**Product**
A removable front bezel for our 1U rack server. It covers the drive bays between the two rack ears.

**Who needs it and why**
- Data-centre operators, who want hands kept off the drive release buttons.
- Technicians, who take it off and refit it from the cold aisle while the server runs.

**Volume and cost**
- 100,000 a year, sold as an accessory.
- Factory cost: USD 10 or less.

**Must fit**
- Ears 436 mm apart. Each has two holes for flat blades 2 mm (up the rack) x 1.5 mm, 36 mm apart, centred 1.6 mm in front of the seating plane. They are 6 mm deep, with room to enter at an angle.
- The 1U panel height, 43.65 mm.
- Customers' own laptop locks: 3 x 7 mm slot, T-head 6 to 7 mm long, made for walls of 2.5 to 4 mm.

**Targets**
- Depth in front of the seating plane: 17 mm or less.
- Mass: 0.3 kg or less.
- On and off without tools; release force 15 N or less.
- Every blade stays at least 2.5 mm in its ear, also when locked and with all play taken up.
- Holds a 100 N pull at either end.
- A 30 N push in the middle bends it 2 mm at most; 30 N from a fingertip anywhere on the face leaves no dent.
- Passes 25 l/s of cooling air; at least 35% of the face open, seen straight on.

**Environment and look**
- Inlet air 10 to 35 °C. Any plastic is rated V-0.
- No rattle from the fans.
- Family look: dark face, silver ends, bright lines and a green mark in the middle.

---

**What the loads ask for**

The bezel is a beam 434 mm long, held only at its ends. Three cases size it: 30 N in the middle, 30 N from a fingertip on the weakest bar of the face, and 100 N pulling one end off its ear. In the last case two blades take 50 N each.

Air works against the first two, since every opening removes metal.

**A steel channel with cast ends**

A one-piece plastic moulding would be the simplest. The channel I need has a second moment of area of about 700 mm⁴ beside the middle. In steel, 30 N bends it 30 x 434³ / (48 x 205,000 x 700) = 0.4 mm. In plastic at 2.4 GPa the same section bends about 30 mm, and doubling the wall only halves that.

An aluminium extrusion is stiff enough, but dozens of windows would have to be milled in each one. At USD 10 and 100,000 a year, a progressive die that pierces and bends sheet is the better route.

So the middle is one 1.2 mm S355 steel sheet, 374.4 mm long: a flat lattice, two shoulders sloping at 25° and two side walls. The ends hold a lock, a finger grip and a latch, which sheet cannot form in one piece. They are zinc die castings 29.5 mm long outside the frame, with tongues reaching 19.5 mm into it.

**Air against stiffness**

The face has 16 windows, and four long slots separate the lattice from the shoulders. Fifteen windows along each corner run through the bend into the side wall, so they open forwards and sideways.

The slots leave the lattice free over 86 mm. There it is two rails, each 4.8 mm wide. A 30 N fingertip is worst a third of the way along, where it gives 30 x 86 x 4 / 27 = 382 N·mm on a section modulus of 2 x 4.8 x 1.2² / 6 = 2.3 mm³, or 166 MPa. Rails of 3 mm would open more area but reach 265 MPa, before the concentration at the slot ends. I keep 4.8 mm here, which leaves less open area than the brief asks.

**Tying the lattice down**

Without support the slots would run to the caps and leave the lattice free over more than 130 mm. A backer of the same sheet is laser welded behind each end. It joins the lattice to both shoulders over about 50 mm and has windows behind those of the face. Its wings close the outer 70 mm of each slot, where a bright aluminium strip 1 mm thick is bonded on. The strip supplies the family look and costs no further air.

The backer also has a flange bent toward the server, which the latch uses. One backer shape serves both ends and one strip shape all four slots, which saves tooling.

**Hooking one end, latching the other**

Latches at both ends would need two hands. Instead, two fixed pins go into the right ear at an angle and act as a loose hinge, and the left end swings home.

I consider a ramp so that the left end snaps in by a push. With 5 mm of pin to move and only 1.5 mm of thickness for the ramp, it would jam at a friction coefficient of about 0.3. So the user presses the button to fit the bezel as well as to remove it.

The fixed pins stand 5.5 mm out of the cap. Two bumpers beside them stand out 1.2 mm and set the least gap to the ear. The length over the bumpers is 435.2 mm, which leaves 0.8 mm of end play.

Left free, that play would let the fans rattle the bezel. So a pad of soft silicone foam sits on the fixed cap between the bumpers. It is 2.5 mm thick in a gap of 1.2 to 2 mm, and always presses the bezel toward the left ear. The user squeezes it a little as the left end swings home. At the left end a pad would be scraped by the ear each time.

**The latch**

The latch pins are the ends of one flat slider of hard 301 stainless, 1.5 mm thick. They stand out 5 mm and the stroke is 5.5 mm, so they end 0.5 mm inside the cap.

A zinc button is riveted to the slider by two posts cast on it. Two more cast rods carry the springs and run in holes in the backer's flange. The pins are guided in the cap's end wall, some 43 mm from that flange, so a finger pressing off centre tilts the latch little. A blade on the button meets the flange at full stroke and stops the springs at 7.5 mm, clear of their solid 5 mm.

Each spring is 0.5 mm stainless wire, 5.2 mm outside, with 8 active coils, at about 0.66 N/mm. From 16.3 mm free to 13 mm fitted, two give 4.3 N, which holds the slider against the end wall and stops it rattling. At full stroke they give 11.6 N.

**The lock**

The cap's face is 2.5 mm thick at the lock slot, the thinnest wall these locks take. The turned T-head lies behind it, 0.2 to 0.7 mm from a lip on the button, depending on its length. The lip is 3 mm deep, because a lock made for a 4 mm wall holds its head 1.5 mm further in. The lock therefore stops the metal button directly.

**Pins and castings under the pull**

With 50 N at its tip, a fixed pin sees 50 x 5.5 / (2 x 1.5² / 6) = 367 MPa. Hardened spring steel takes that, and also twice that if one pin carries everything. Zinc would not, so the fixed pins are steel, cast into the cap.

The ear holes lie close to the seating plane. That leaves 0.7 mm of cap behind each latch pin's slot, and this strip carries the pull. Over a 2.75 mm span and 3 mm of depth, 50 N gives about 70 MPa. This rules out moulded PC-ABS caps. If the load gathers on the outer millimetre, the stress approaches zinc's yield.

**Making it**

- **Frame and backers:** progressive dies, with inside bend radii of 1.8 mm. The frame's long slots are cut after its walls are bent but before its shoulders are, because the lattice stays flat beyond the shoulders' bend lines. The screw holes lie too near the bend to pierce flat, so they are drilled and countersunk afterwards. The frame is powder coated with its backers.
- **Caps and button:** zinc die casting with draft, then painted. The caps are hollow from behind. A slide in the cap die holds the fixed pins or cores the latch slots.
- **Slider, fixed pins and strips:** blanked flat with rounded corners.
- **Springs:** coiled with closed ends.
- **Badge:** a green PC-ABS V-0 ring, moulded, painted and heat staked. It is open in the middle for air.
- **Ear pad:** die cut from V-0 silicone foam sheet with an adhesive back.
- **Bought:** four M2.5 x 6 countersunk screws with locking patch.

**Order of assembly**

1. Weld the backers into the frame and powder coat.
2. Stake the badge.
3. Slide in the fixed cap.
4. Rivet button to slider, lay them in the latch cap and add the springs.
5. Slide in the latch end. The rods enter the flange before the springs touch it.
6. Drive the side screws, bond the strips and stick the pad to the fixed cap.
7. Try latch and lock on a gauge of the ears.

**Check against the brief**

- **Height 43.65 mm:** met, 42.4 mm over the screw heads.
- **Ear gap 436 mm:** met, 435.2 mm over the bumpers. The blades match the ear holes: 2 x 1.5 mm, 36 mm apart, centred 1.6 mm in front of the seating plane.
- **Depth 17 mm:** met, 15 mm.
- **Mass 0.3 kg:** met, about 0.25 kg.
- **No tools:** met by layout.
- **Release 15 N:** the springs take 11.6 N; friction is to be tested.
- **Blades 2.5 mm in:** met. The fixed pins keep 5.5 − 1.2 − 0.8 = 3.5 mm. Locked with a 6 mm head, the latch pins keep 5 − 0.8 − 0.7 = 3.5 mm; the lock's own play takes a few tenths.
- **100 N pull:** to be tested, because of the 0.7 mm zinc strips. Loaded on the outer millimetre they see about 210 MPa, near yield. If they bend in the test, steel inserts must take their place; the model has none yet.
- **30 N in the middle, 2 mm:** about 0.4 mm for the frame by its section beside the middle, slightly more as the openings weaken it further out, and under 1 mm for the lattice; to be tested.
- **30 N fingertip, no dent:** 166 MPa in the rails, or up to twice that if one takes it all, against a yield of 355 MPa. The slot ends see more, so to be tested; if they dent, the sheet must be thicker.
- **35% open:** missed. Face windows 1,760, slots 990, corners 1,410, badge 340 and finger windows 570 mm² make about 28% of 434 x 42 mm, slightly less after corner radii. 35% is 6,380 mm², some 1,310 more, so before release the bars of frame and backers must become narrower, in thicker sheet to keep the rails' strength, within the 0.3 kg and with every window in the frame still too small for a finger to reach the drive buttons. The model doesn't have these narrower bars and thicker sheet yet.
- **Hands off the drive buttons:** not yet met. The frame's windows are all under 12 mm one way, but the fixed cap's finger window, about 15 x 23 mm, lets a finger through to the back. It needs a perforated guard behind it, still to be drawn; the open area that this guard covers adds to the 1,310 mm² to be found.
- **25 l/s:** to be tested; about 5 m/s through those openings.
- **Laptop locks:** the slot and lip suit the given heads and walls on paper; to be tested with customers' locks.
- **Inlet air 10 to 35 °C:** met; the metals, PC-ABS and silicone are far from their limits.
- **V-0 plastic:** met for the badge, the only moulded plastic, and for the pad, whose foam is bought to V-0; the screws' locking patches and the adhesive of strips and pad are to be checked.
- **Family look:** met, with a black frame, silver caps, aluminium strips and a green badge.
- **No rattle:** spring preload and welded backers serve it, and the foam pad takes up the 0.8 mm of end play. The pins still lie loosely in the ears, where only the pad's pressure steadies them, so this is to be tested with the fans running and against the 15 N release force.
- **USD 10:** not costed; parts and assembly must be priced before release. Die-made sheet, shared shapes and cast-on rivets serve it.

One limit goes to the user: the lattice takes a set from about 60 N, or little over 30 N if one rail takes it all, so the server must not be pushed home by it.

design.py (build123d, millimetres) builds the pieces and their assembly, and ends with product, the parts list, where each made piece names the folder of its shop programs. Its other words: bodies: what moves as one, the first standing still; joins: how the copies of a body hold; joints: a tree, each at 0 in the pose drawn; stops: copies that meet at the end of a range; springs: their two ends; order: each copy with the way it comes from, and how far; show: about six seconds of the product at work; stands: false if it is held, hung or bolted down; mounted: what a wall, door or bench holds; set: formed after fitting; part_of: the larger machine; yearly: how many are made in a year; spec: the ratings, loads, sizes and flows of such a product; tools: tool points with their payload.

FILE: design.py
"""1U server front bezel, lying on its back: x across the rack, y up the rack, z toward the aisle."""
from math import cos, radians, sin, tan

from build123d import *

# The server's rack ears, to its maker's own pattern: the caps' backs seat on z = 0, and four flat pins enter the ears
EAR_GAP, END_PLAY = 436, 0.8
PIN_W, PIN_T, PIN_Y, PIN_Z = 2, 1.5, 18, 1.6
FIXED_PIN_OUT, LATCH_PIN_OUT, LATCH_TIP_R, CUT_R = 5.5, 5, 0.9, 0.6
FIXED_PIN_IN, ANCHOR_L, ANCHOR_W, FIXED_SEAT = 5.5, 2.4, 4, 7
LATCH_SEAT, PIN_PLAY = 3, 0.15

# Frame: a flat lattice, two sloping shoulders and two side walls of one sheet
SHEET, BEND_R = 1.2, 1.8
SEAM_GAP, WALL_Y = 0.3, 20.8
FACE_Z, EAVE_Z, RIM_Z, SLOPE = 13.7, 8.2, 0.5, 25
SLOT_X, SLOT_R = 31, 0.6  # the four long slots start beside the badge
LATTICE_Y, LATTICE_FLARE = 7.5, 1.9
SHOULDER_Y, SHOULDER_FLARE = 9.7, 2.8
WEB, WINDOW_R = 4.8, 1
FACE_WINDOW_X, FACE_WINDOWS = 36, (25, 5, 20.5, 5, 15.5, 5, 10.5, 5)
CORNER_WINDOWS, SILL_Z = (9, 10.5, 11.5, 12.5, 14.5, 16.5, 18.5, 20), 4.7
TAB_L, TAB_W = 2.5, 14  # the lattice's ends tuck under the caps

# Badge
BADGE_L, BADGE_W, BADGE_H, BADGE_EDGE = 59, 16, 1.3, 0.4
EYE_L, EYE_W, FRAME_EYE_W = 49.5, 7, 8.5
POST_D, POST_HOLE, POST_PITCH = 1.1, 1.4, (54.5, 7)
STAKE_D, STAKE_H = 2.2, 0.4

# Caps, and all that lies in them: x runs outward from the seam with the frame
CAP_L, CAP_W, CAP_H, TONGUE_L, EDGE_R, CORNER_R = 29.5, 42, 15, 19.5, 0.35, 0.8
CREST_X, NOSE_SLOPE, LEDGE_STEP = 16.5, 37.5, 0.3
CHEEK_Y, CHEEK_FLARE, CHEEK_LEAN = 17, 4, 12
FINGER_W, LIP_X, RECESS_X, OPENING_W = 22.8, -1.9, -3.7, 23.3
RELIEF_W, RELIEF_H = 21.5, 1.2
CROSSBAR = ((13.3, 0), (13.5, 4.7), (16, 7.1), (24, 7.1), (CAP_L, 4.2))
BUMPER_Y, BUMPER_R, BUMPER_H = 13, 1.2, 4
EAR_PAD_L, EAR_PAD_W, EAR_PAD_T, EAR_PAD_Z = 20, 2.5, 2.5, 2.65  # soft foam between the bumpers, above the crossbar's relief
LOCK_X, LOCK_SLOT = -9.5, (3.2, 7.2)  # laptop security slot, 3 x 7 clear of the paint, in a wall of 2.5
WALL, PAD_T, INSIDE_R, DRAFT, CORE_DRAFT, PLAY = 1.5, 2.5, 0.3, 1, 2, 0.3
SEAT_GAP, SIDE_GAP = 0.1, 0.15  # round the tongues; powder and paint take 0.085 of it

# Screws: ISO 7046 M2.5 x 6
SCREW_D, SCREW_PITCH, SCREW_L, HEAD_D, HEAD_RIM = 2.5, 0.45, 6, 4.7, 0.4
CROSS_W, CROSS_T, CROSS_H = 2.8, 0.6, 1.2
SIDE_SCREW_X, SIDE_SCREW_Z = -8.7, 3.6
SIDE_HOLE, LEAD_IN_D, BOSS_W, SIDE_BOSS_Y = 3.3, 3.1, 5, 14.6

# Trim strips, and the backers that carry them and tie the lattice to the shoulders
TRIM_X, TRIM_T, TRIM_R = 117, 1, 0.5
WING_Y, BACKER_RIB, BACKER_WINDOW_W = (16.6, 18.2), 3.6, 13.6
FLANGE_X, FLANGE_W, FLANGE_Z, FLANGE_R, ROD_HOLE = -16.2, 15.8, 1.5, 0.5, 3.7

# Latch
BUTTON_X, BUTTON_W = 3.5, 20
STROKE, BUTTON_BACK, PLATE_X, PLATE_T = 5.5, -5.8, -2, 2.4
LOCK_LIP_H = 3  # meets the T-head of a laptop lock, which is made for walls of 2.5 to 4
BLADE_W, BLADE_H, ROD_D, ROD_L, ROD_DRAFT, ROD_TIP_R = 1.6, 4, 3.4, 17.5, 0.5, 1.2
YOKE_W, YOKE_Y, ARM_W, ARM_SWEEP, ARM_NOTCH_X = 7, 10.5, 4.5, 24, 8
RIVET_Y, RIVET_D, RIVET_HOLE, RIVET_HEAD_D, RIVET_HEAD_H = 6, 2.2, 2.3, 3.4, 0.6
SPRING_D, SPRING_WIRE, SPRING_COILS, SPRING_FREE = 5.2, 0.5, 8, 16.3
SPRING_Y, SPRING_Z = 4.2, 5.3

SEAM_X = (EAR_GAP - END_PLAY - BUMPER_R) / 2 - CAP_L
RIDGE_Y = WALL_Y - (FACE_Z - EAVE_Z) / tan(radians(SLOPE))
SHOULDER = Plane((0, RIDGE_Y, FACE_Z), x_dir=(1, 0, 0), z_dir=(0, sin(radians(SLOPE)), cos(radians(SLOPE))))
TRIM_BED, TONGUE_BED = SHOULDER.offset(-SHEET), SHOULDER.offset(-2 * SHEET - SEAT_GAP)
FRAME_END, LATTICE_END, TONGUE_Y = SEAM_X - SEAM_GAP, SEAM_X - TONGUE_L - SEAM_GAP, WALL_Y - SHEET - SIDE_GAP
PIN_BACK, PIN_FRONT, BUTTON_TOP = PIN_Z - PIN_T / 2, PIN_Z + PIN_T / 2, CAP_H - PAD_T - PLAY
SPRING_L = PLATE_X - PLATE_T / 2 - FLANGE_X
SIDES = (1, -1)


def lean(height, angle):
    return height * tan(radians(angle))


def lattice_y(x):
    """Half the width of the lattice; the caps' pads carry this line on."""
    return LATTICE_Y + lean(x - SLOT_X, LATTICE_FLARE)


def shoulder_y(x):
    """The shoulder's edge along the long slot."""
    return SHOULDER_Y + lean(x - SLOT_X, SHOULDER_FLARE)


def down_slope(y, plane=SHOULDER):
    """How far down the sloping plane y lies."""
    return (y - plane.origin.Y) / cos(radians(SLOPE))


def spans(start, lengths):
    """Where each window of a row begins and ends, with one web between them."""
    for length in lengths:
        yield start, start + length
        start += length + WEB


def face_windows():
    return [[(a, WEB - lattice_y(a)), (b, WEB - lattice_y(b)), (b, lattice_y(b) - WEB), (a, lattice_y(a) - WEB)]
            for a, b in spans(FACE_WINDOW_X, FACE_WINDOWS)]


def corner_windows():
    """The upper edge of each corner window, on the shoulder."""
    return [[(x, down_slope(shoulder_y(max(x, SLOT_X))) + WEB) for x in span]
            for span in spans(-CORNER_WINDOWS[0] / 2, CORNER_WINDOWS)]


def trim_outline():
    """Fills the outer end of a long slot."""
    ends = (TRIM_X, FRAME_END)
    return [*((x - SEAM_X, down_slope(lattice_y(x) + SEAM_GAP, TRIM_BED)) for x in ends),
            *((x - SEAM_X, down_slope(shoulder_y(x)) - PLAY) for x in ends[::-1])]


def backer_windows():
    """Where a backer's openings begin and end: one behind the face window in which it starts, and one behind the last three."""
    first, second, _, last = list(spans(FACE_WINDOW_X - SEAM_X, FACE_WINDOWS))[-4:]
    inset = (WEB - BACKER_RIB) / 2
    return [(a - inset, b + inset) for a, b in (first, (second[0], last[1]))]


def backer_wing():
    """On the slope: the wing's outer edge, then its inner edge where it passes the cap's pad."""
    outer = zip((TRIM_X - SEAM_X, -SEAM_GAP), WING_Y)
    inner = ((x, lattice_y(SEAM_X + x) + 2 * PLAY) for x in (-SEAM_GAP, LATTICE_END - SEAM_X))
    return [(x, down_slope(y, TRIM_BED)) for x, y in (*outer, *inner)]


def slider_outline():
    """A yoke and two arms that end in the latch pins; the arms' shoulders rest on the cap's end wall."""
    back, front, outer = PLATE_X - YOKE_W / 2, PLATE_X + YOKE_W / 2, PIN_Y + PIN_W / 2
    stop, tip = CAP_L - LATCH_SEAT - lean(PIN_FRONT, CORE_DRAFT), CAP_L + LATCH_PIN_OUT
    half = [(back, YOKE_Y), (back + lean(outer - YOKE_Y, 90 - ARM_SWEEP), outer), (tip, outer), (tip, outer - PIN_W), (stop, outer - PIN_W),
            (stop, outer - ARM_W), (front + lean(outer - ARM_W - YOKE_Y, 90 - ARM_SWEEP), outer - ARM_W), (front, YOKE_Y)]
    return [*((x, -y) for x, y in half), *half[::-1]]


def fixed_pin_outline():
    """Below x = 0 it is cast into the cap, and its T-head anchors it."""
    neck = ANCHOR_L - FIXED_PIN_IN
    half = [(-FIXED_PIN_IN, ANCHOR_W / 2), (neck, ANCHOR_W / 2), (neck + ANCHOR_W / 4, PIN_W / 2), (FIXED_PIN_OUT, PIN_W / 2)]
    return [*((x, -y) for x, y in half), *half[::-1]]


def outline(points, radius=0):
    with BuildSketch() as sketch:
        Polygon(*points, align=None)
        if radius:
            fillet(sketch.vertices(), radius)
    return sketch.sketch


def patch(x0, x1, y0, y1, radius=0):
    """The rectangle between these four lines."""
    return outline([(x0, y0), (x1, y0), (x1, y1), (x0, y1)], radius)


def prism(sketch, z0, z1, taper=0):
    """The sketch at z0, narrowing toward z1."""
    with BuildPart() as block:
        with BuildSketch(Plane.XY.offset(z0)):
            add(sketch)
        extrude(amount=abs(z1 - z0), taper=taper)
        if z1 < z0:
            mirror(about=Plane.XY.offset(z0), mode=Mode.REPLACE)
    return block.part


def make_frame():
    """One quarter is drawn and mirrored twice."""
    with BuildPart() as frame:
        with BuildSketch(Plane.YZ):
            for inset, mode in ((0, Mode.ADD), (SHEET, Mode.SUBTRACT)):
                ridge = (RIDGE_Y - lean(inset, SLOPE / 2), FACE_Z - inset)
                eave = (WALL_Y - inset, EAVE_Z - lean(inset, (90 - SLOPE) / 2))
                with BuildSketch(mode=mode) as section:
                    Polygon((0, RIM_Z), (eave[0], RIM_Z), eave, ridge, (0, ridge[1]), align=None)
                    fillet([v for v in section.vertices() if v.X > 1 and v.Y > 1], BEND_R + SHEET - inset)
        extrude(amount=FRAME_END)
        with BuildSketch(SHOULDER):  # long slot, and the corner windows down to the bend
            add(outline([(SLOT_X, -CAP_W), (SEAM_X + 1, -CAP_W), *((x, down_slope(shoulder_y(x))) for x in (SEAM_X + 1, SLOT_X))], SLOT_R))
            for left, right in corner_windows():
                add(outline([left, right, (right[0], CAP_W), (left[0], CAP_W)], WINDOW_R))
        extrude(amount=-2 * SHEET, mode=Mode.SUBTRACT)
        with BuildSketch(Plane.XZ.offset(-WALL_Y)):  # the corner windows run on into the side wall
            for left, right in corner_windows():
                add(patch(left[0], right[0], SILL_Z, FACE_Z, WINDOW_R))
            add(patch(0, SEAM_X, 0, EAVE_Z - SHEET), mode=Mode.INTERSECT)
        extrude(amount=2 * SHEET, mode=Mode.SUBTRACT)
        add(prism(patch(SLOT_X, SEAM_X, 0, RIDGE_Y), 0, FACE_Z), mode=Mode.SUBTRACT)
        with BuildSketch(Plane.XY.offset(FACE_Z)) as lattice:
            Polygon((0, 0), (LATTICE_END + TAB_L, 0), (LATTICE_END + TAB_L, TAB_W / 2), (LATTICE_END, TAB_W / 2),
                    (LATTICE_END, lattice_y(LATTICE_END)), (SLOT_X, LATTICE_Y), (0, LATTICE_Y), align=None)
            fillet([v for v in lattice.vertices() if v.X > SLOT_X + 1 and v.Y > 1], SLOT_R)
            for window in face_windows():
                add(outline(window, WINDOW_R), mode=Mode.SUBTRACT)
        extrude(amount=-SHEET)
        fillet(frame.edges().filter_by(Axis.Z).sort_by_distance((SLOT_X, LATTICE_Y, FACE_Z))[0], SLOT_R)
        with BuildSketch(Plane.XY.offset(FACE_Z)):  # behind the badge
            RectangleRounded(EYE_L, FRAME_EYE_W, SLOT_R)
            with GridLocations(*POST_PITCH, 2, 2):
                Circle(POST_HOLE / 2)
        extrude(amount=-SHEET, mode=Mode.SUBTRACT)
        with Locations(Plane((SEAM_X + SIDE_SCREW_X, WALL_Y, SIDE_SCREW_Z), z_dir=(0, 1, 0))):
            CounterSinkHole(SIDE_HOLE / 2, HEAD_D / 2, 2 * SHEET, 90)
        mirror(about=Plane.XZ)
        mirror(about=Plane.YZ)
    return frame.part


def badge_blank(post_length=SHEET + STAKE_H * (STAKE_D / POST_D) ** 2):
    """The badge as moulded: its posts hold the stock for their heads."""
    with BuildPart() as badge:
        with BuildSketch():
            Rectangle(BADGE_L, BADGE_W)
        extrude(amount=BADGE_H, taper=CORE_DRAFT)
        with BuildSketch(Plane.XY.offset(BADGE_H).reverse()):
            Rectangle(EYE_L, EYE_W)
        extrude(amount=BADGE_H, taper=CORE_DRAFT, mode=Mode.SUBTRACT)
        fillet([e for e in badge.edges() if e.center().Z > BADGE_H / 4], BADGE_EDGE)
        with BuildSketch():
            with GridLocations(*POST_PITCH, 2, 2):
                Circle(POST_D / 2)
        extrude(amount=-post_length)
    return badge.part


def make_badge():
    with BuildPart() as badge:
        add(badge_blank(SHEET))
        with BuildSketch(Plane.XY.offset(-SHEET)):  # heads, heat staked behind the frame
            with GridLocations(*POST_PITCH, 2, 2):
                Circle(STAKE_D / 2)
        extrude(amount=-STAKE_H)
    return badge.part


def cap_half(wall, taper):
    """Half of the cap's outside (wall = 0), or of the room that leaves this wall inside it."""
    nose = Plane((CREST_X, 0, CAP_H), z_dir=(lean(1, NOSE_SLOPE), 0, 1))
    flank = Plane((0, CHEEK_Y, CAP_H), z_dir=(-lean(1, CHEEK_FLARE), 1, lean(1, CHEEK_LEAN)))
    side, pad_top = CAP_W / 2 - wall, CAP_H - PAD_T if wall else CAP_H
    with BuildPart() as ledge:  # carries the frame's shoulder on, and runs out at the nose
        add(prism(patch(-1, CAP_L + 1, 0, CAP_W), 0, CAP_H + 1))
        split(bisect_by=SHOULDER.offset(LEDGE_STEP - wall))
        split(bisect_by=flank.offset(-wall))
    with BuildPart() as tongue:  # seats under the backer's wings, which so take the moment
        add(prism(patch(wall - TONGUE_L, 2 * WALL, -side, TONGUE_Y - wall, CORNER_R), 0, pad_top, taper))
        split(bisect_by=TONGUE_BED.offset(-wall), keep=Keep.BOTTOM)
    with BuildPart() as finger:  # the finger window, open over the crossbar
        add(prism(patch(RECESS_X - wall if wall else LIP_X, 2 * CAP_L, -side, FINGER_W / 2 + wall, CORNER_R), CAP_H, -1, DRAFT))
        with BuildSketch(Plane.XZ):
            Polygon((CROSSBAR[0][0], -CAP_H), (2 * CAP_L, -CAP_H), (2 * CAP_L, CROSSBAR[-1][1]), *CROSSBAR[::-1], align=None)
            if wall:
                offset(amount=-wall, kind=Kind.INTERSECTION)
        extrude(amount=CAP_W, both=True, mode=Mode.SUBTRACT)
    with BuildPart() as half:
        add(prism(patch(wall, CAP_L - wall, -side, side), 0, CAP_H - wall, taper))
        split(bisect_by=nose.offset(-wall), keep=Keep.BOTTOM)
        add(ledge.part, mode=Mode.SUBTRACT)
        add(tongue.part)
        pad = [(x, lattice_y(SEAM_X + x) + lean(CAP_H, taper) - wall - SEAM_GAP) for x in (2 * WALL, wall - TONGUE_L)]
        add(prism(outline([*pad, *((x, -y) for x, y in pad[::-1])]), 0, pad_top, taper))
        add(finger.part, mode=Mode.SUBTRACT)
        split(bisect_by=Plane.XZ, keep=Keep.BOTTOM)
    return half.part


def cap_outside(latch):
    """The cap before it is cored out from behind."""
    with BuildPart() as cap:
        add(cap_half(0, DRAFT))
        mirror(about=Plane.XZ)
        top = cap.faces().sort_by(Axis.Z)[-1]
        noses = [f for f in cap.faces() if abs(f.normal_at().get_angle(Vector(0, 0, 1)) - NOSE_SLOPE) < 0.1]
        corners = [e for e in cap.edges() if e.center().X > CAP_L - 1 and abs(e.center().Y) > PIN_Y]
        crossbar = [e for e in cap.edges().filter_by(Axis.Y) if e.center().X > 0 and e.center().Z > 1 and e.length > RELIEF_W]
        ledges = [e for e in cap.edges() if abs(e.center().Y) > PIN_Y and e.center().Z > EAVE_Z and e.length > TONGUE_L]
        fillet({*top.edges(), *(e for f in noses for e in f.edges()), *corners, *crossbar, *ledges}, EDGE_R)
        if latch:
            with BuildSketch(Plane.XY.offset(CAP_H).reverse()):
                with Locations((LOCK_X, 0)):
                    RectangleRounded(*(size + 2 * lean(PAD_T, CORE_DRAFT) for size in LOCK_SLOT), CORNER_R)
            extrude(amount=PAD_T, taper=CORE_DRAFT, mode=Mode.SUBTRACT)
        else:
            with BuildPart():  # two bumpers set the least gap to the rack ear
                with Locations(*((CAP_L, side * BUMPER_Y) for side in SIDES)):
                    Cone(BUMPER_R, BUMPER_R - lean(BUMPER_H, CORE_DRAFT), BUMPER_H, align=(Align.CENTER, Align.CENTER, Align.MIN))
                fillet(edges().group_by(Axis.Z)[-1], CORNER_R)
    return cap.part


def cap_room(latch):
    """What the die's core leaves hollow, round the bosses."""
    grow = lean(CAP_H, CORE_DRAFT)
    pin_seat = (CAP_L - LATCH_SEAT, CAP_L, -PIN_Y) if latch else (CAP_L - FIXED_SEAT, CAP_L, PIN_Y - ANCHOR_W / 2 - 1)
    side_boss = (SIDE_SCREW_X - BOSS_W / 2, SIDE_SCREW_X + BOSS_W / 2, SIDE_BOSS_Y)
    with BuildPart() as room:
        add(cap_half(WALL, CORE_DRAFT))
        for x0, x1, y in (pin_seat, side_boss):
            add(prism(patch(x0 - grow, x1 + grow, y - grow, CAP_W, CORNER_R + grow), CAP_H, 0, CORE_DRAFT), mode=Mode.SUBTRACT)
        fillet([e for e in room.edges() if min(e.center().Y, e.center().Z) > 0.01], INSIDE_R)
        mirror(about=Plane.XZ)
    return room.part


def pin_room(latch):
    """The slots that guide the latch pins, or the two fixed pins themselves."""
    with BuildPart() as room:
        if latch:
            with BuildSketch(Plane.YZ.offset(CAP_L)):  # wider inward, for the radius at the pin's root
                add(patch(PIN_Y - PIN_W / 2 - CUT_R, PIN_Y + PIN_W / 2 + PIN_PLAY, PIN_BACK - PIN_PLAY, PIN_FRONT + PIN_PLAY, PIN_PLAY))
            extrude(amount=-LATCH_SEAT - PLAY)
        else:
            with Locations((CAP_L, PIN_Y, PIN_BACK)):
                add(make_fixed_pin())
        mirror(about=Plane.XZ)
    return room.part


def cap_casting(latch):
    with BuildPart() as cap:
        add(cap_outside(latch))
        add(cap_room(latch), mode=Mode.SUBTRACT)
        opening_x = RECESS_X - 2 * WALL if latch else RECESS_X
        notches = [  # from x, to x, half width, height
            (-CAP_L, TAB_L + CORNER_R - TONGUE_L, TAB_W / 2 + WALL, FACE_Z + SEAM_GAP),  # mouth for the lattice's tab and the backer's flange
            (CROSSBAR[0][0] - 1, CAP_L + 1, RELIEF_W / 2, RELIEF_H),  # relief behind the crossbar
            (opening_x, 0, OPENING_W / 2, CAP_H - PAD_T)]  # the button's opening, or a recess to hook a finger in
        if latch:
            notches.append((opening_x, ARM_NOTCH_X, SIDE_BOSS_Y, PIN_FRONT + PLAY))  # the slider's arms pass under the cheeks
        for x0, x1, half, height in notches:
            add(prism(patch(x0, x1, -half, half), 0, height, DRAFT), mode=Mode.SUBTRACT)
        add(pin_room(latch), mode=Mode.SUBTRACT)
    return cap.part


def drilled_cap(latch):
    with BuildPart() as cap:
        add(cap_casting(latch))
        with Locations(*(Plane((SIDE_SCREW_X, side * TONGUE_Y, SIDE_SCREW_Z), z_dir=(0, side, 0)) for side in SIDES)):  # tapped M2.5
            CounterSinkHole(SCREW_D / 2, LEAD_IN_D / 2, WALL_Y - SIDE_BOSS_Y, 90)
    return cap.part


def make_fixed_cap():
    return drilled_cap(latch=False)


def make_latch_cap():
    return drilled_cap(latch=True)

def make_backer():
    """A flat back under the lattice, a wing under each shoulder, and a flange that seats the springs and guides the button."""
    middle, ridge = FACE_Z - 1.5 * SHEET, RIDGE_Y - lean(1.5 * SHEET, SLOPE / 2)
    start, root = TRIM_X - SEAM_X, LATTICE_END - SEAM_X
    with BuildPart() as backer:
        with BuildSketch(Plane.YZ):
            with BuildLine():
                FilletPolyline((0, middle), (ridge, middle), (WALL_Y, middle - lean(WALL_Y - ridge, SLOPE)), radius=BEND_R + SHEET / 2)
            trace(line_width=SHEET)
        extrude(amount=-SEAM_X)
        with BuildSketch(TRIM_BED):
            add(outline([(start, -CAP_W), *backer_wing(), (root, -CAP_W)][::-1], SLOT_R))
        extrude(amount=CAP_H, both=True, mode=Mode.INTERSECT)
        mirror(about=Plane.XZ)
        with BuildSketch(Plane.XY.offset(middle)):
            for span in backer_windows():
                add(patch(*span, -BACKER_WINDOW_W / 2, BACKER_WINDOW_W / 2, WINDOW_R))
        extrude(amount=SHEET, both=True, mode=Mode.SUBTRACT)
        with BuildSketch(Plane.XZ):
            with BuildLine():
                FilletPolyline((root, middle), (FLANGE_X - SHEET / 2, middle), (FLANGE_X - SHEET / 2, FLANGE_Z), radius=BEND_R + SHEET / 2)
            trace(line_width=SHEET)
        extrude(amount=FLANGE_W / 2, both=True)
        roots = [backer.edges().sort_by_distance((root, side * FLANGE_W / 2, middle))[0] for side in SIDES]
        fillet([*roots, *backer.edges().filter_by(Axis.X).group_by(Axis.Z)[0]], FLANGE_R)
        with Locations(*(Plane((FLANGE_X, side * SPRING_Y, SPRING_Z), z_dir=(1, 0, 0)) for side in SIDES)):
            Hole(ROD_HOLE / 2, SHEET)
    return backer.part


def make_trim():
    with BuildPart() as trim:
        with BuildSketch(Plane.XY.offset(-TRIM_T / 2)):
            add(outline(trim_outline(), TRIM_R))
        extrude(amount=TRIM_T)
    return trim.part


def make_slider():
    with BuildPart() as slider:
        with BuildSketch() as blank:
            Polygon(*slider_outline(), align=None)
            roots = [v for v in blank.vertices() if v.X < CAP_L]
            fillet(blank.vertices().group_by(Axis.X)[-1], LATCH_TIP_R)
            fillet(roots, CUT_R)
            with Locations(*((PLATE_X, side * RIVET_Y) for side in SIDES)):
                Circle(RIVET_HOLE / 2, mode=Mode.SUBTRACT)
        extrude(amount=PIN_T)
    return slider.part

def button_blank(rivet_length=PIN_T + RIVET_HEAD_H * (RIVET_HEAD_D / RIVET_D) ** 2):
    """The button as cast, facing +z, with y toward the aisle: its rivets hold the stock for their heads."""
    half, back = BUTTON_W / 2, -PLATE_T / 2
    with BuildPart() as button:
        with BuildSketch():  # the plate that the finger pushes
            add(patch(-half, half, PIN_FRONT, BUTTON_TOP, EDGE_R))
        extrude(amount=PLATE_T / 2, both=True)
        for start, end, height in ((-back, BUTTON_X, WALL), (back, BUTTON_BACK, LOCK_LIP_H)):  # one lip for the finger, and one just short of the lock's T-head
            add(prism(patch(-half, half, BUTTON_TOP - height, BUTTON_TOP, EDGE_R), start, end - PLATE_X, DRAFT))
        fillet(button.edges().group_by(Axis.Z)[-1], EDGE_R / 2)
        add(prism(patch(-BLADE_W / 2, BLADE_W / 2, SPRING_Z - BLADE_H / 2, SPRING_Z + BLADE_H / 2, EDGE_R), back, back + STROKE - SPRING_L, DRAFT))  # meets the flange
        with BuildSketch(Plane.XY.offset(back).reverse()):  # the springs' rods, which run in the backer's flange
            with Locations(*((side * SPRING_Y, -SPRING_Z) for side in SIDES)):
                Circle(ROD_D / 2)
        extrude(amount=ROD_L, taper=ROD_DRAFT)
        fillet(button.edges().group_by(Axis.Z)[0], ROD_TIP_R)
        seat = button.faces().sort_by_distance((half - WALL, SPRING_Z, back))[0]
        fillet([e for root in seat.inner_wires() for e in root.edges()], INSIDE_R)
        with BuildSketch(Plane.XZ.offset(-PIN_FRONT)):
            with GridLocations(2 * RIVET_Y, 0, 2, 1):
                Circle(RIVET_D / 2)
        extrude(amount=rivet_length)
    return button.part


def make_button():
    with BuildPart() as button:
        add(button_blank(PIN_T))
        with BuildSketch(Plane.XZ.offset(-PIN_BACK)):  # heads, riveted behind the slider
            with GridLocations(2 * RIVET_Y, 0, 2, 1):
                Circle(RIVET_HEAD_D / 2)
        extrude(amount=RIVET_HEAD_H)
    return button.part


def make_spring():
    with BuildPart() as spring:
        with BuildSketch():
            Circle(SPRING_D / 2)
            Circle(SPRING_D / 2 - SPRING_WIRE, mode=Mode.SUBTRACT)
        extrude(amount=SPRING_L)
    return spring.part


def make_fixed_pin():
    with BuildPart() as pin:
        with BuildSketch():
            add(outline(fixed_pin_outline(), CUT_R))
        extrude(amount=PIN_T)
    return pin.part


def make_ear_pad():
    """Drawn at its free thickness; the rack ear presses it to between 1.2 and 2."""
    with BuildPart() as pad:
        with BuildSketch():
            Rectangle(EAR_PAD_L, EAR_PAD_W)
        extrude(amount=EAR_PAD_T)
    return pad.part


def make_screw():
    """The cone's rim lies on z = 0."""
    with BuildPart() as screw:
        with BuildSketch(Plane.XZ):
            Polygon((0, HEAD_RIM - SCREW_L), (SCREW_D / 2, HEAD_RIM - SCREW_L), (SCREW_D / 2, (SCREW_D - HEAD_D) / 2), (HEAD_D / 2, 0),
                    (HEAD_D / 2, HEAD_RIM), (0, HEAD_RIM), align=None)
        revolve(axis=Axis.Z)
        for turn in (45, 135):  # cross recess
            with BuildSketch(Plane.XZ.rotated((0, 0, turn))):
                Polygon((-CROSS_T, -CROSS_H), (CROSS_T, -CROSS_H), (CROSS_W / 2, HEAD_RIM), (-CROSS_W / 2, HEAD_RIM), align=None)
            extrude(amount=CROSS_T / 2, both=True, mode=Mode.SUBTRACT)
    return screw.part


if __name__ == "__main__":
    fixed, latch = Location((SEAM_X, 0, 0)), Location((-SEAM_X, 0, 0), (0, 0, 180))
    ends, turned = (fixed, latch), Rot(0, 0, 180)
    bed = TRIM_BED.offset(TRIM_T / 2).location
    beds = (bed, turned * bed * Rot(0, 180, 0))  # the far strip is the near one turned over
    backer, trim, spring, pin, screw = make_backer(), make_trim(), make_spring(), make_fixed_pin(), make_screw()
    assembly = Compound(children=[
        Location() * make_frame(),  # Frame-1
        Pos(0, 0, FACE_Z) * make_badge(),  # Badge-1
        fixed * make_fixed_cap(),  # Fixed cap-1
        latch * make_latch_cap(),  # Latch cap-1
        *[end * backer for end in ends],  # Backer
        *[end * place * trim for end in ends for place in beds],  # Trim strip
        latch * Pos(0, 0, PIN_BACK) * make_slider(),  # Latch slider-1
        latch * Plane.YZ.offset(PLATE_X).location * make_button(),  # Release button-1
        *[latch * Location((FLANGE_X, side * SPRING_Y, SPRING_Z), (0, 90, 0)) * spring for side in SIDES],  # Return spring
        *[fixed * Pos(CAP_L, side * PIN_Y, PIN_BACK) * pin for side in SIDES],  # Fixed pin
        fixed * Plane((CAP_L, 0, 0), x_dir=(0, 1, 0), z_dir=(1, 0, lean(1, DRAFT))).location * Pos(0, EAR_PAD_Z, 0) * make_ear_pad(),  # Ear pad-1
        *[end * Location((SIDE_SCREW_X, side * WALL_Y, SIDE_SCREW_Z), (-side * 90, 0, 0)) * screw for end in ends for side in SIDES],  # Side screw
    ])

UP, BEHIND = [0, 0, 1], [0, 0, -1]

product = {
    "name": "1U server front bezel",
    "yearly": 100000,
    "part_of": "1U rack server",
    "stands": False,
    "mounted": ["Fixed pin-1", "Fixed pin-2", "Latch slider-1"],  # four pins lie loosely in the rack ears; the slider's two draw back
    "pieces": {
        "Frame": {"folder": "frame", "material": "structural steel S355", "finish": "black paint"},
        "Badge": {"folder": "badge", "material": "PC-ABS V0", "finish": "#2fc4a0 paint", "set": True},
        "Fixed cap": {"folder": "fixed_cap", "material": "zinc", "finish": "#b4b2b4 paint"},
        "Latch cap": {"folder": "latch_cap", "material": "zinc", "finish": "#b4b2b4 paint"},
        "Backer": {"folder": "backer", "material": "structural steel S355", "finish": "black paint"},
        "Trim strip": {"folder": "trim_strip", "material": "aluminium 5052-H32", "finish": "aluminium"},
        "Latch slider": {"folder": "latch_slider", "material": "stainless spring steel 301", "finish": "stainless steel"},
        "Release button": {"folder": "release_button", "material": "zinc", "finish": "black paint", "set": True},
        "Return spring": {"folder": "return_spring", "material": "stainless steel 304", "finish": "stainless steel"},
        "Fixed pin": {"folder": "fixed_pin", "material": "spring steel", "finish": "blackened steel"},
        "Ear pad": {"folder": "ear_pad", "material": "silicone foam V0", "finish": "black rubber"},
        "Side screw": {"bought": "ISO7046 M2.5x6 countersunk screw, cross recess, with locking patch", "material": "steel", "finish": "blackened steel", "grams": 0.25,
                       "threads": [{"male": True, "d": SCREW_D, "pitch": SCREW_PITCH, "from": [0, 0, (SCREW_D - HEAD_D) / 2], "to": [0, 0, HEAD_RIM - SCREW_L]}]},
    },
    "bodies": {"frame": ["Frame-1"], "slider": ["Latch slider-1", "Release button-1"]},
    "joins": [["Badge-1", "Frame-1", "stake"],
              ["Release button-1", "Latch slider-1", "stake"],
              *([f"Backer-{k}", "Frame-1", "weld"] for k in (1, 2)),  # laser welded from behind, in a jig that holds the walls' spacing
              *(["Fixed cap-1", f"Fixed pin-{k}", "overmould"] for k in (1, 2)),
              ["Ear pad-1", "Fixed cap-1", "glue"],
              *([f"Trim strip-{k}", f"Backer-{(k + 1) // 2}", "glue"] for k in (1, 2, 3, 4))],  # an adhesive film of 0.05, not drawn
    # The button is held in to fit the bezel, as to take it off
    "joints": [{"name": "latch", "type": "slide", "on": "frame", "moves": "slider", "at": [-SEAM_X, 0, PIN_Z], "axis": [1, 0, 0], "range": [0, STROKE]}],
    "stops": [{"joint": "latch", "at": 0, "between": ["Latch slider-1", "Latch cap-1"]},
              {"joint": "latch", "at": STROKE, "between": ["Release button-1", "Backer-2"]}],
    "springs": [{"copy": f"Return spring-{k}", "from": ["frame", [-SEAM_X - FLANGE_X, -side * SPRING_Y, SPRING_Z]],
                 "to": ["slider", [-SEAM_X - FLANGE_X - SPRING_L, -side * SPRING_Y, SPRING_Z]]} for k, side in enumerate(SIDES, 1)],
    "order": [
        {"put": ["Frame-1"]},
        {"put": ["Backer-1", "Backer-2"], "from": BEHIND, "travel": 15},
        {"put": ["Badge-1"], "from": UP, "travel": 10},
        {"group": "fixed end", "steps": [{"put": ["Fixed pin-1", "Fixed pin-2"]}, {"put": ["Fixed cap-1"], "from": [-1, 0, 0], "travel": 10}]},  # in the die
        {"put": ["@fixed end"], "from": [1, 0, 0], "travel": 25},
        {"group": "latch", "steps": [{"put": ["Latch slider-1"]}, {"put": ["Release button-1"], "from": UP, "travel": 10}]},
        {"group": "latch end", "steps": [
            {"put": ["Latch cap-1"]},
            {"put": ["@latch"], "path": [[LATCH_PIN_OUT + LATCH_SEAT + PLAY, 0, 0], [0, 0, -15]]},
            {"put": ["Return spring-1", "Return spring-2"], "from": [1, 0, 0], "travel": 25}]},
        {"put": ["@latch end"], "from": [-1, 0, 0], "travel": 25},  # the rods find their holes before the springs touch the flange
        {"put": ["Side screw-1", "Side screw-4"], "from": [0, 1, 0], "travel": 10},
        {"put": ["Side screw-2", "Side screw-3"], "from": [0, -1, 0], "travel": 10},
        {"put": [f"Trim strip-{k}" for k in (1, 2, 3, 4)], "from": UP, "travel": 10},
        {"put": ["Ear pad-1"], "from": [1, 0, 0], "travel": 10},
    ],
    "show": [{"move": {"latch": STROKE}, "seconds": 1.5}, {"move": {"latch": 0}, "seconds": 1},
             {"move": {"latch": STROKE}, "seconds": 1.5}, {"move": {"latch": 0}, "seconds": 1}],
    "spec": {"mates": [],  # the pins follow the server maker's own pattern, and the bezel has no rack ears
             "size": [2 * (SEAM_X + CAP_L) + FIXED_PIN_OUT + LATCH_PIN_OUT, 2 * (WALL_Y + HEAD_RIM), FACE_Z + BADGE_H], "grams": 250,
             "loads": [{"on": "Frame-1", "newtons": 30, "way": BEHIND, "at": [0, 0, FACE_Z]},  # a push at the middle
                       {"on": "Fixed cap-1", "newtons": 100, "way": UP, "at": [SEAM_X + LIP_X, 0, CAP_H - PAD_T]},  # a pull in either finger window
                       {"on": "Release button-1", "newtons": 100, "way": UP, "at": [WALL - SEAM_X - BUTTON_X, 0, BUTTON_TOP - WALL]}],
             "swap": {"pull": UP, "grip": "Latch cap-1", "release": "latch", "tools": False},
             "air": {"in": UP, "watts": 500, "rise": 17}},  # the server's heat and air; the bezel draws no power
}
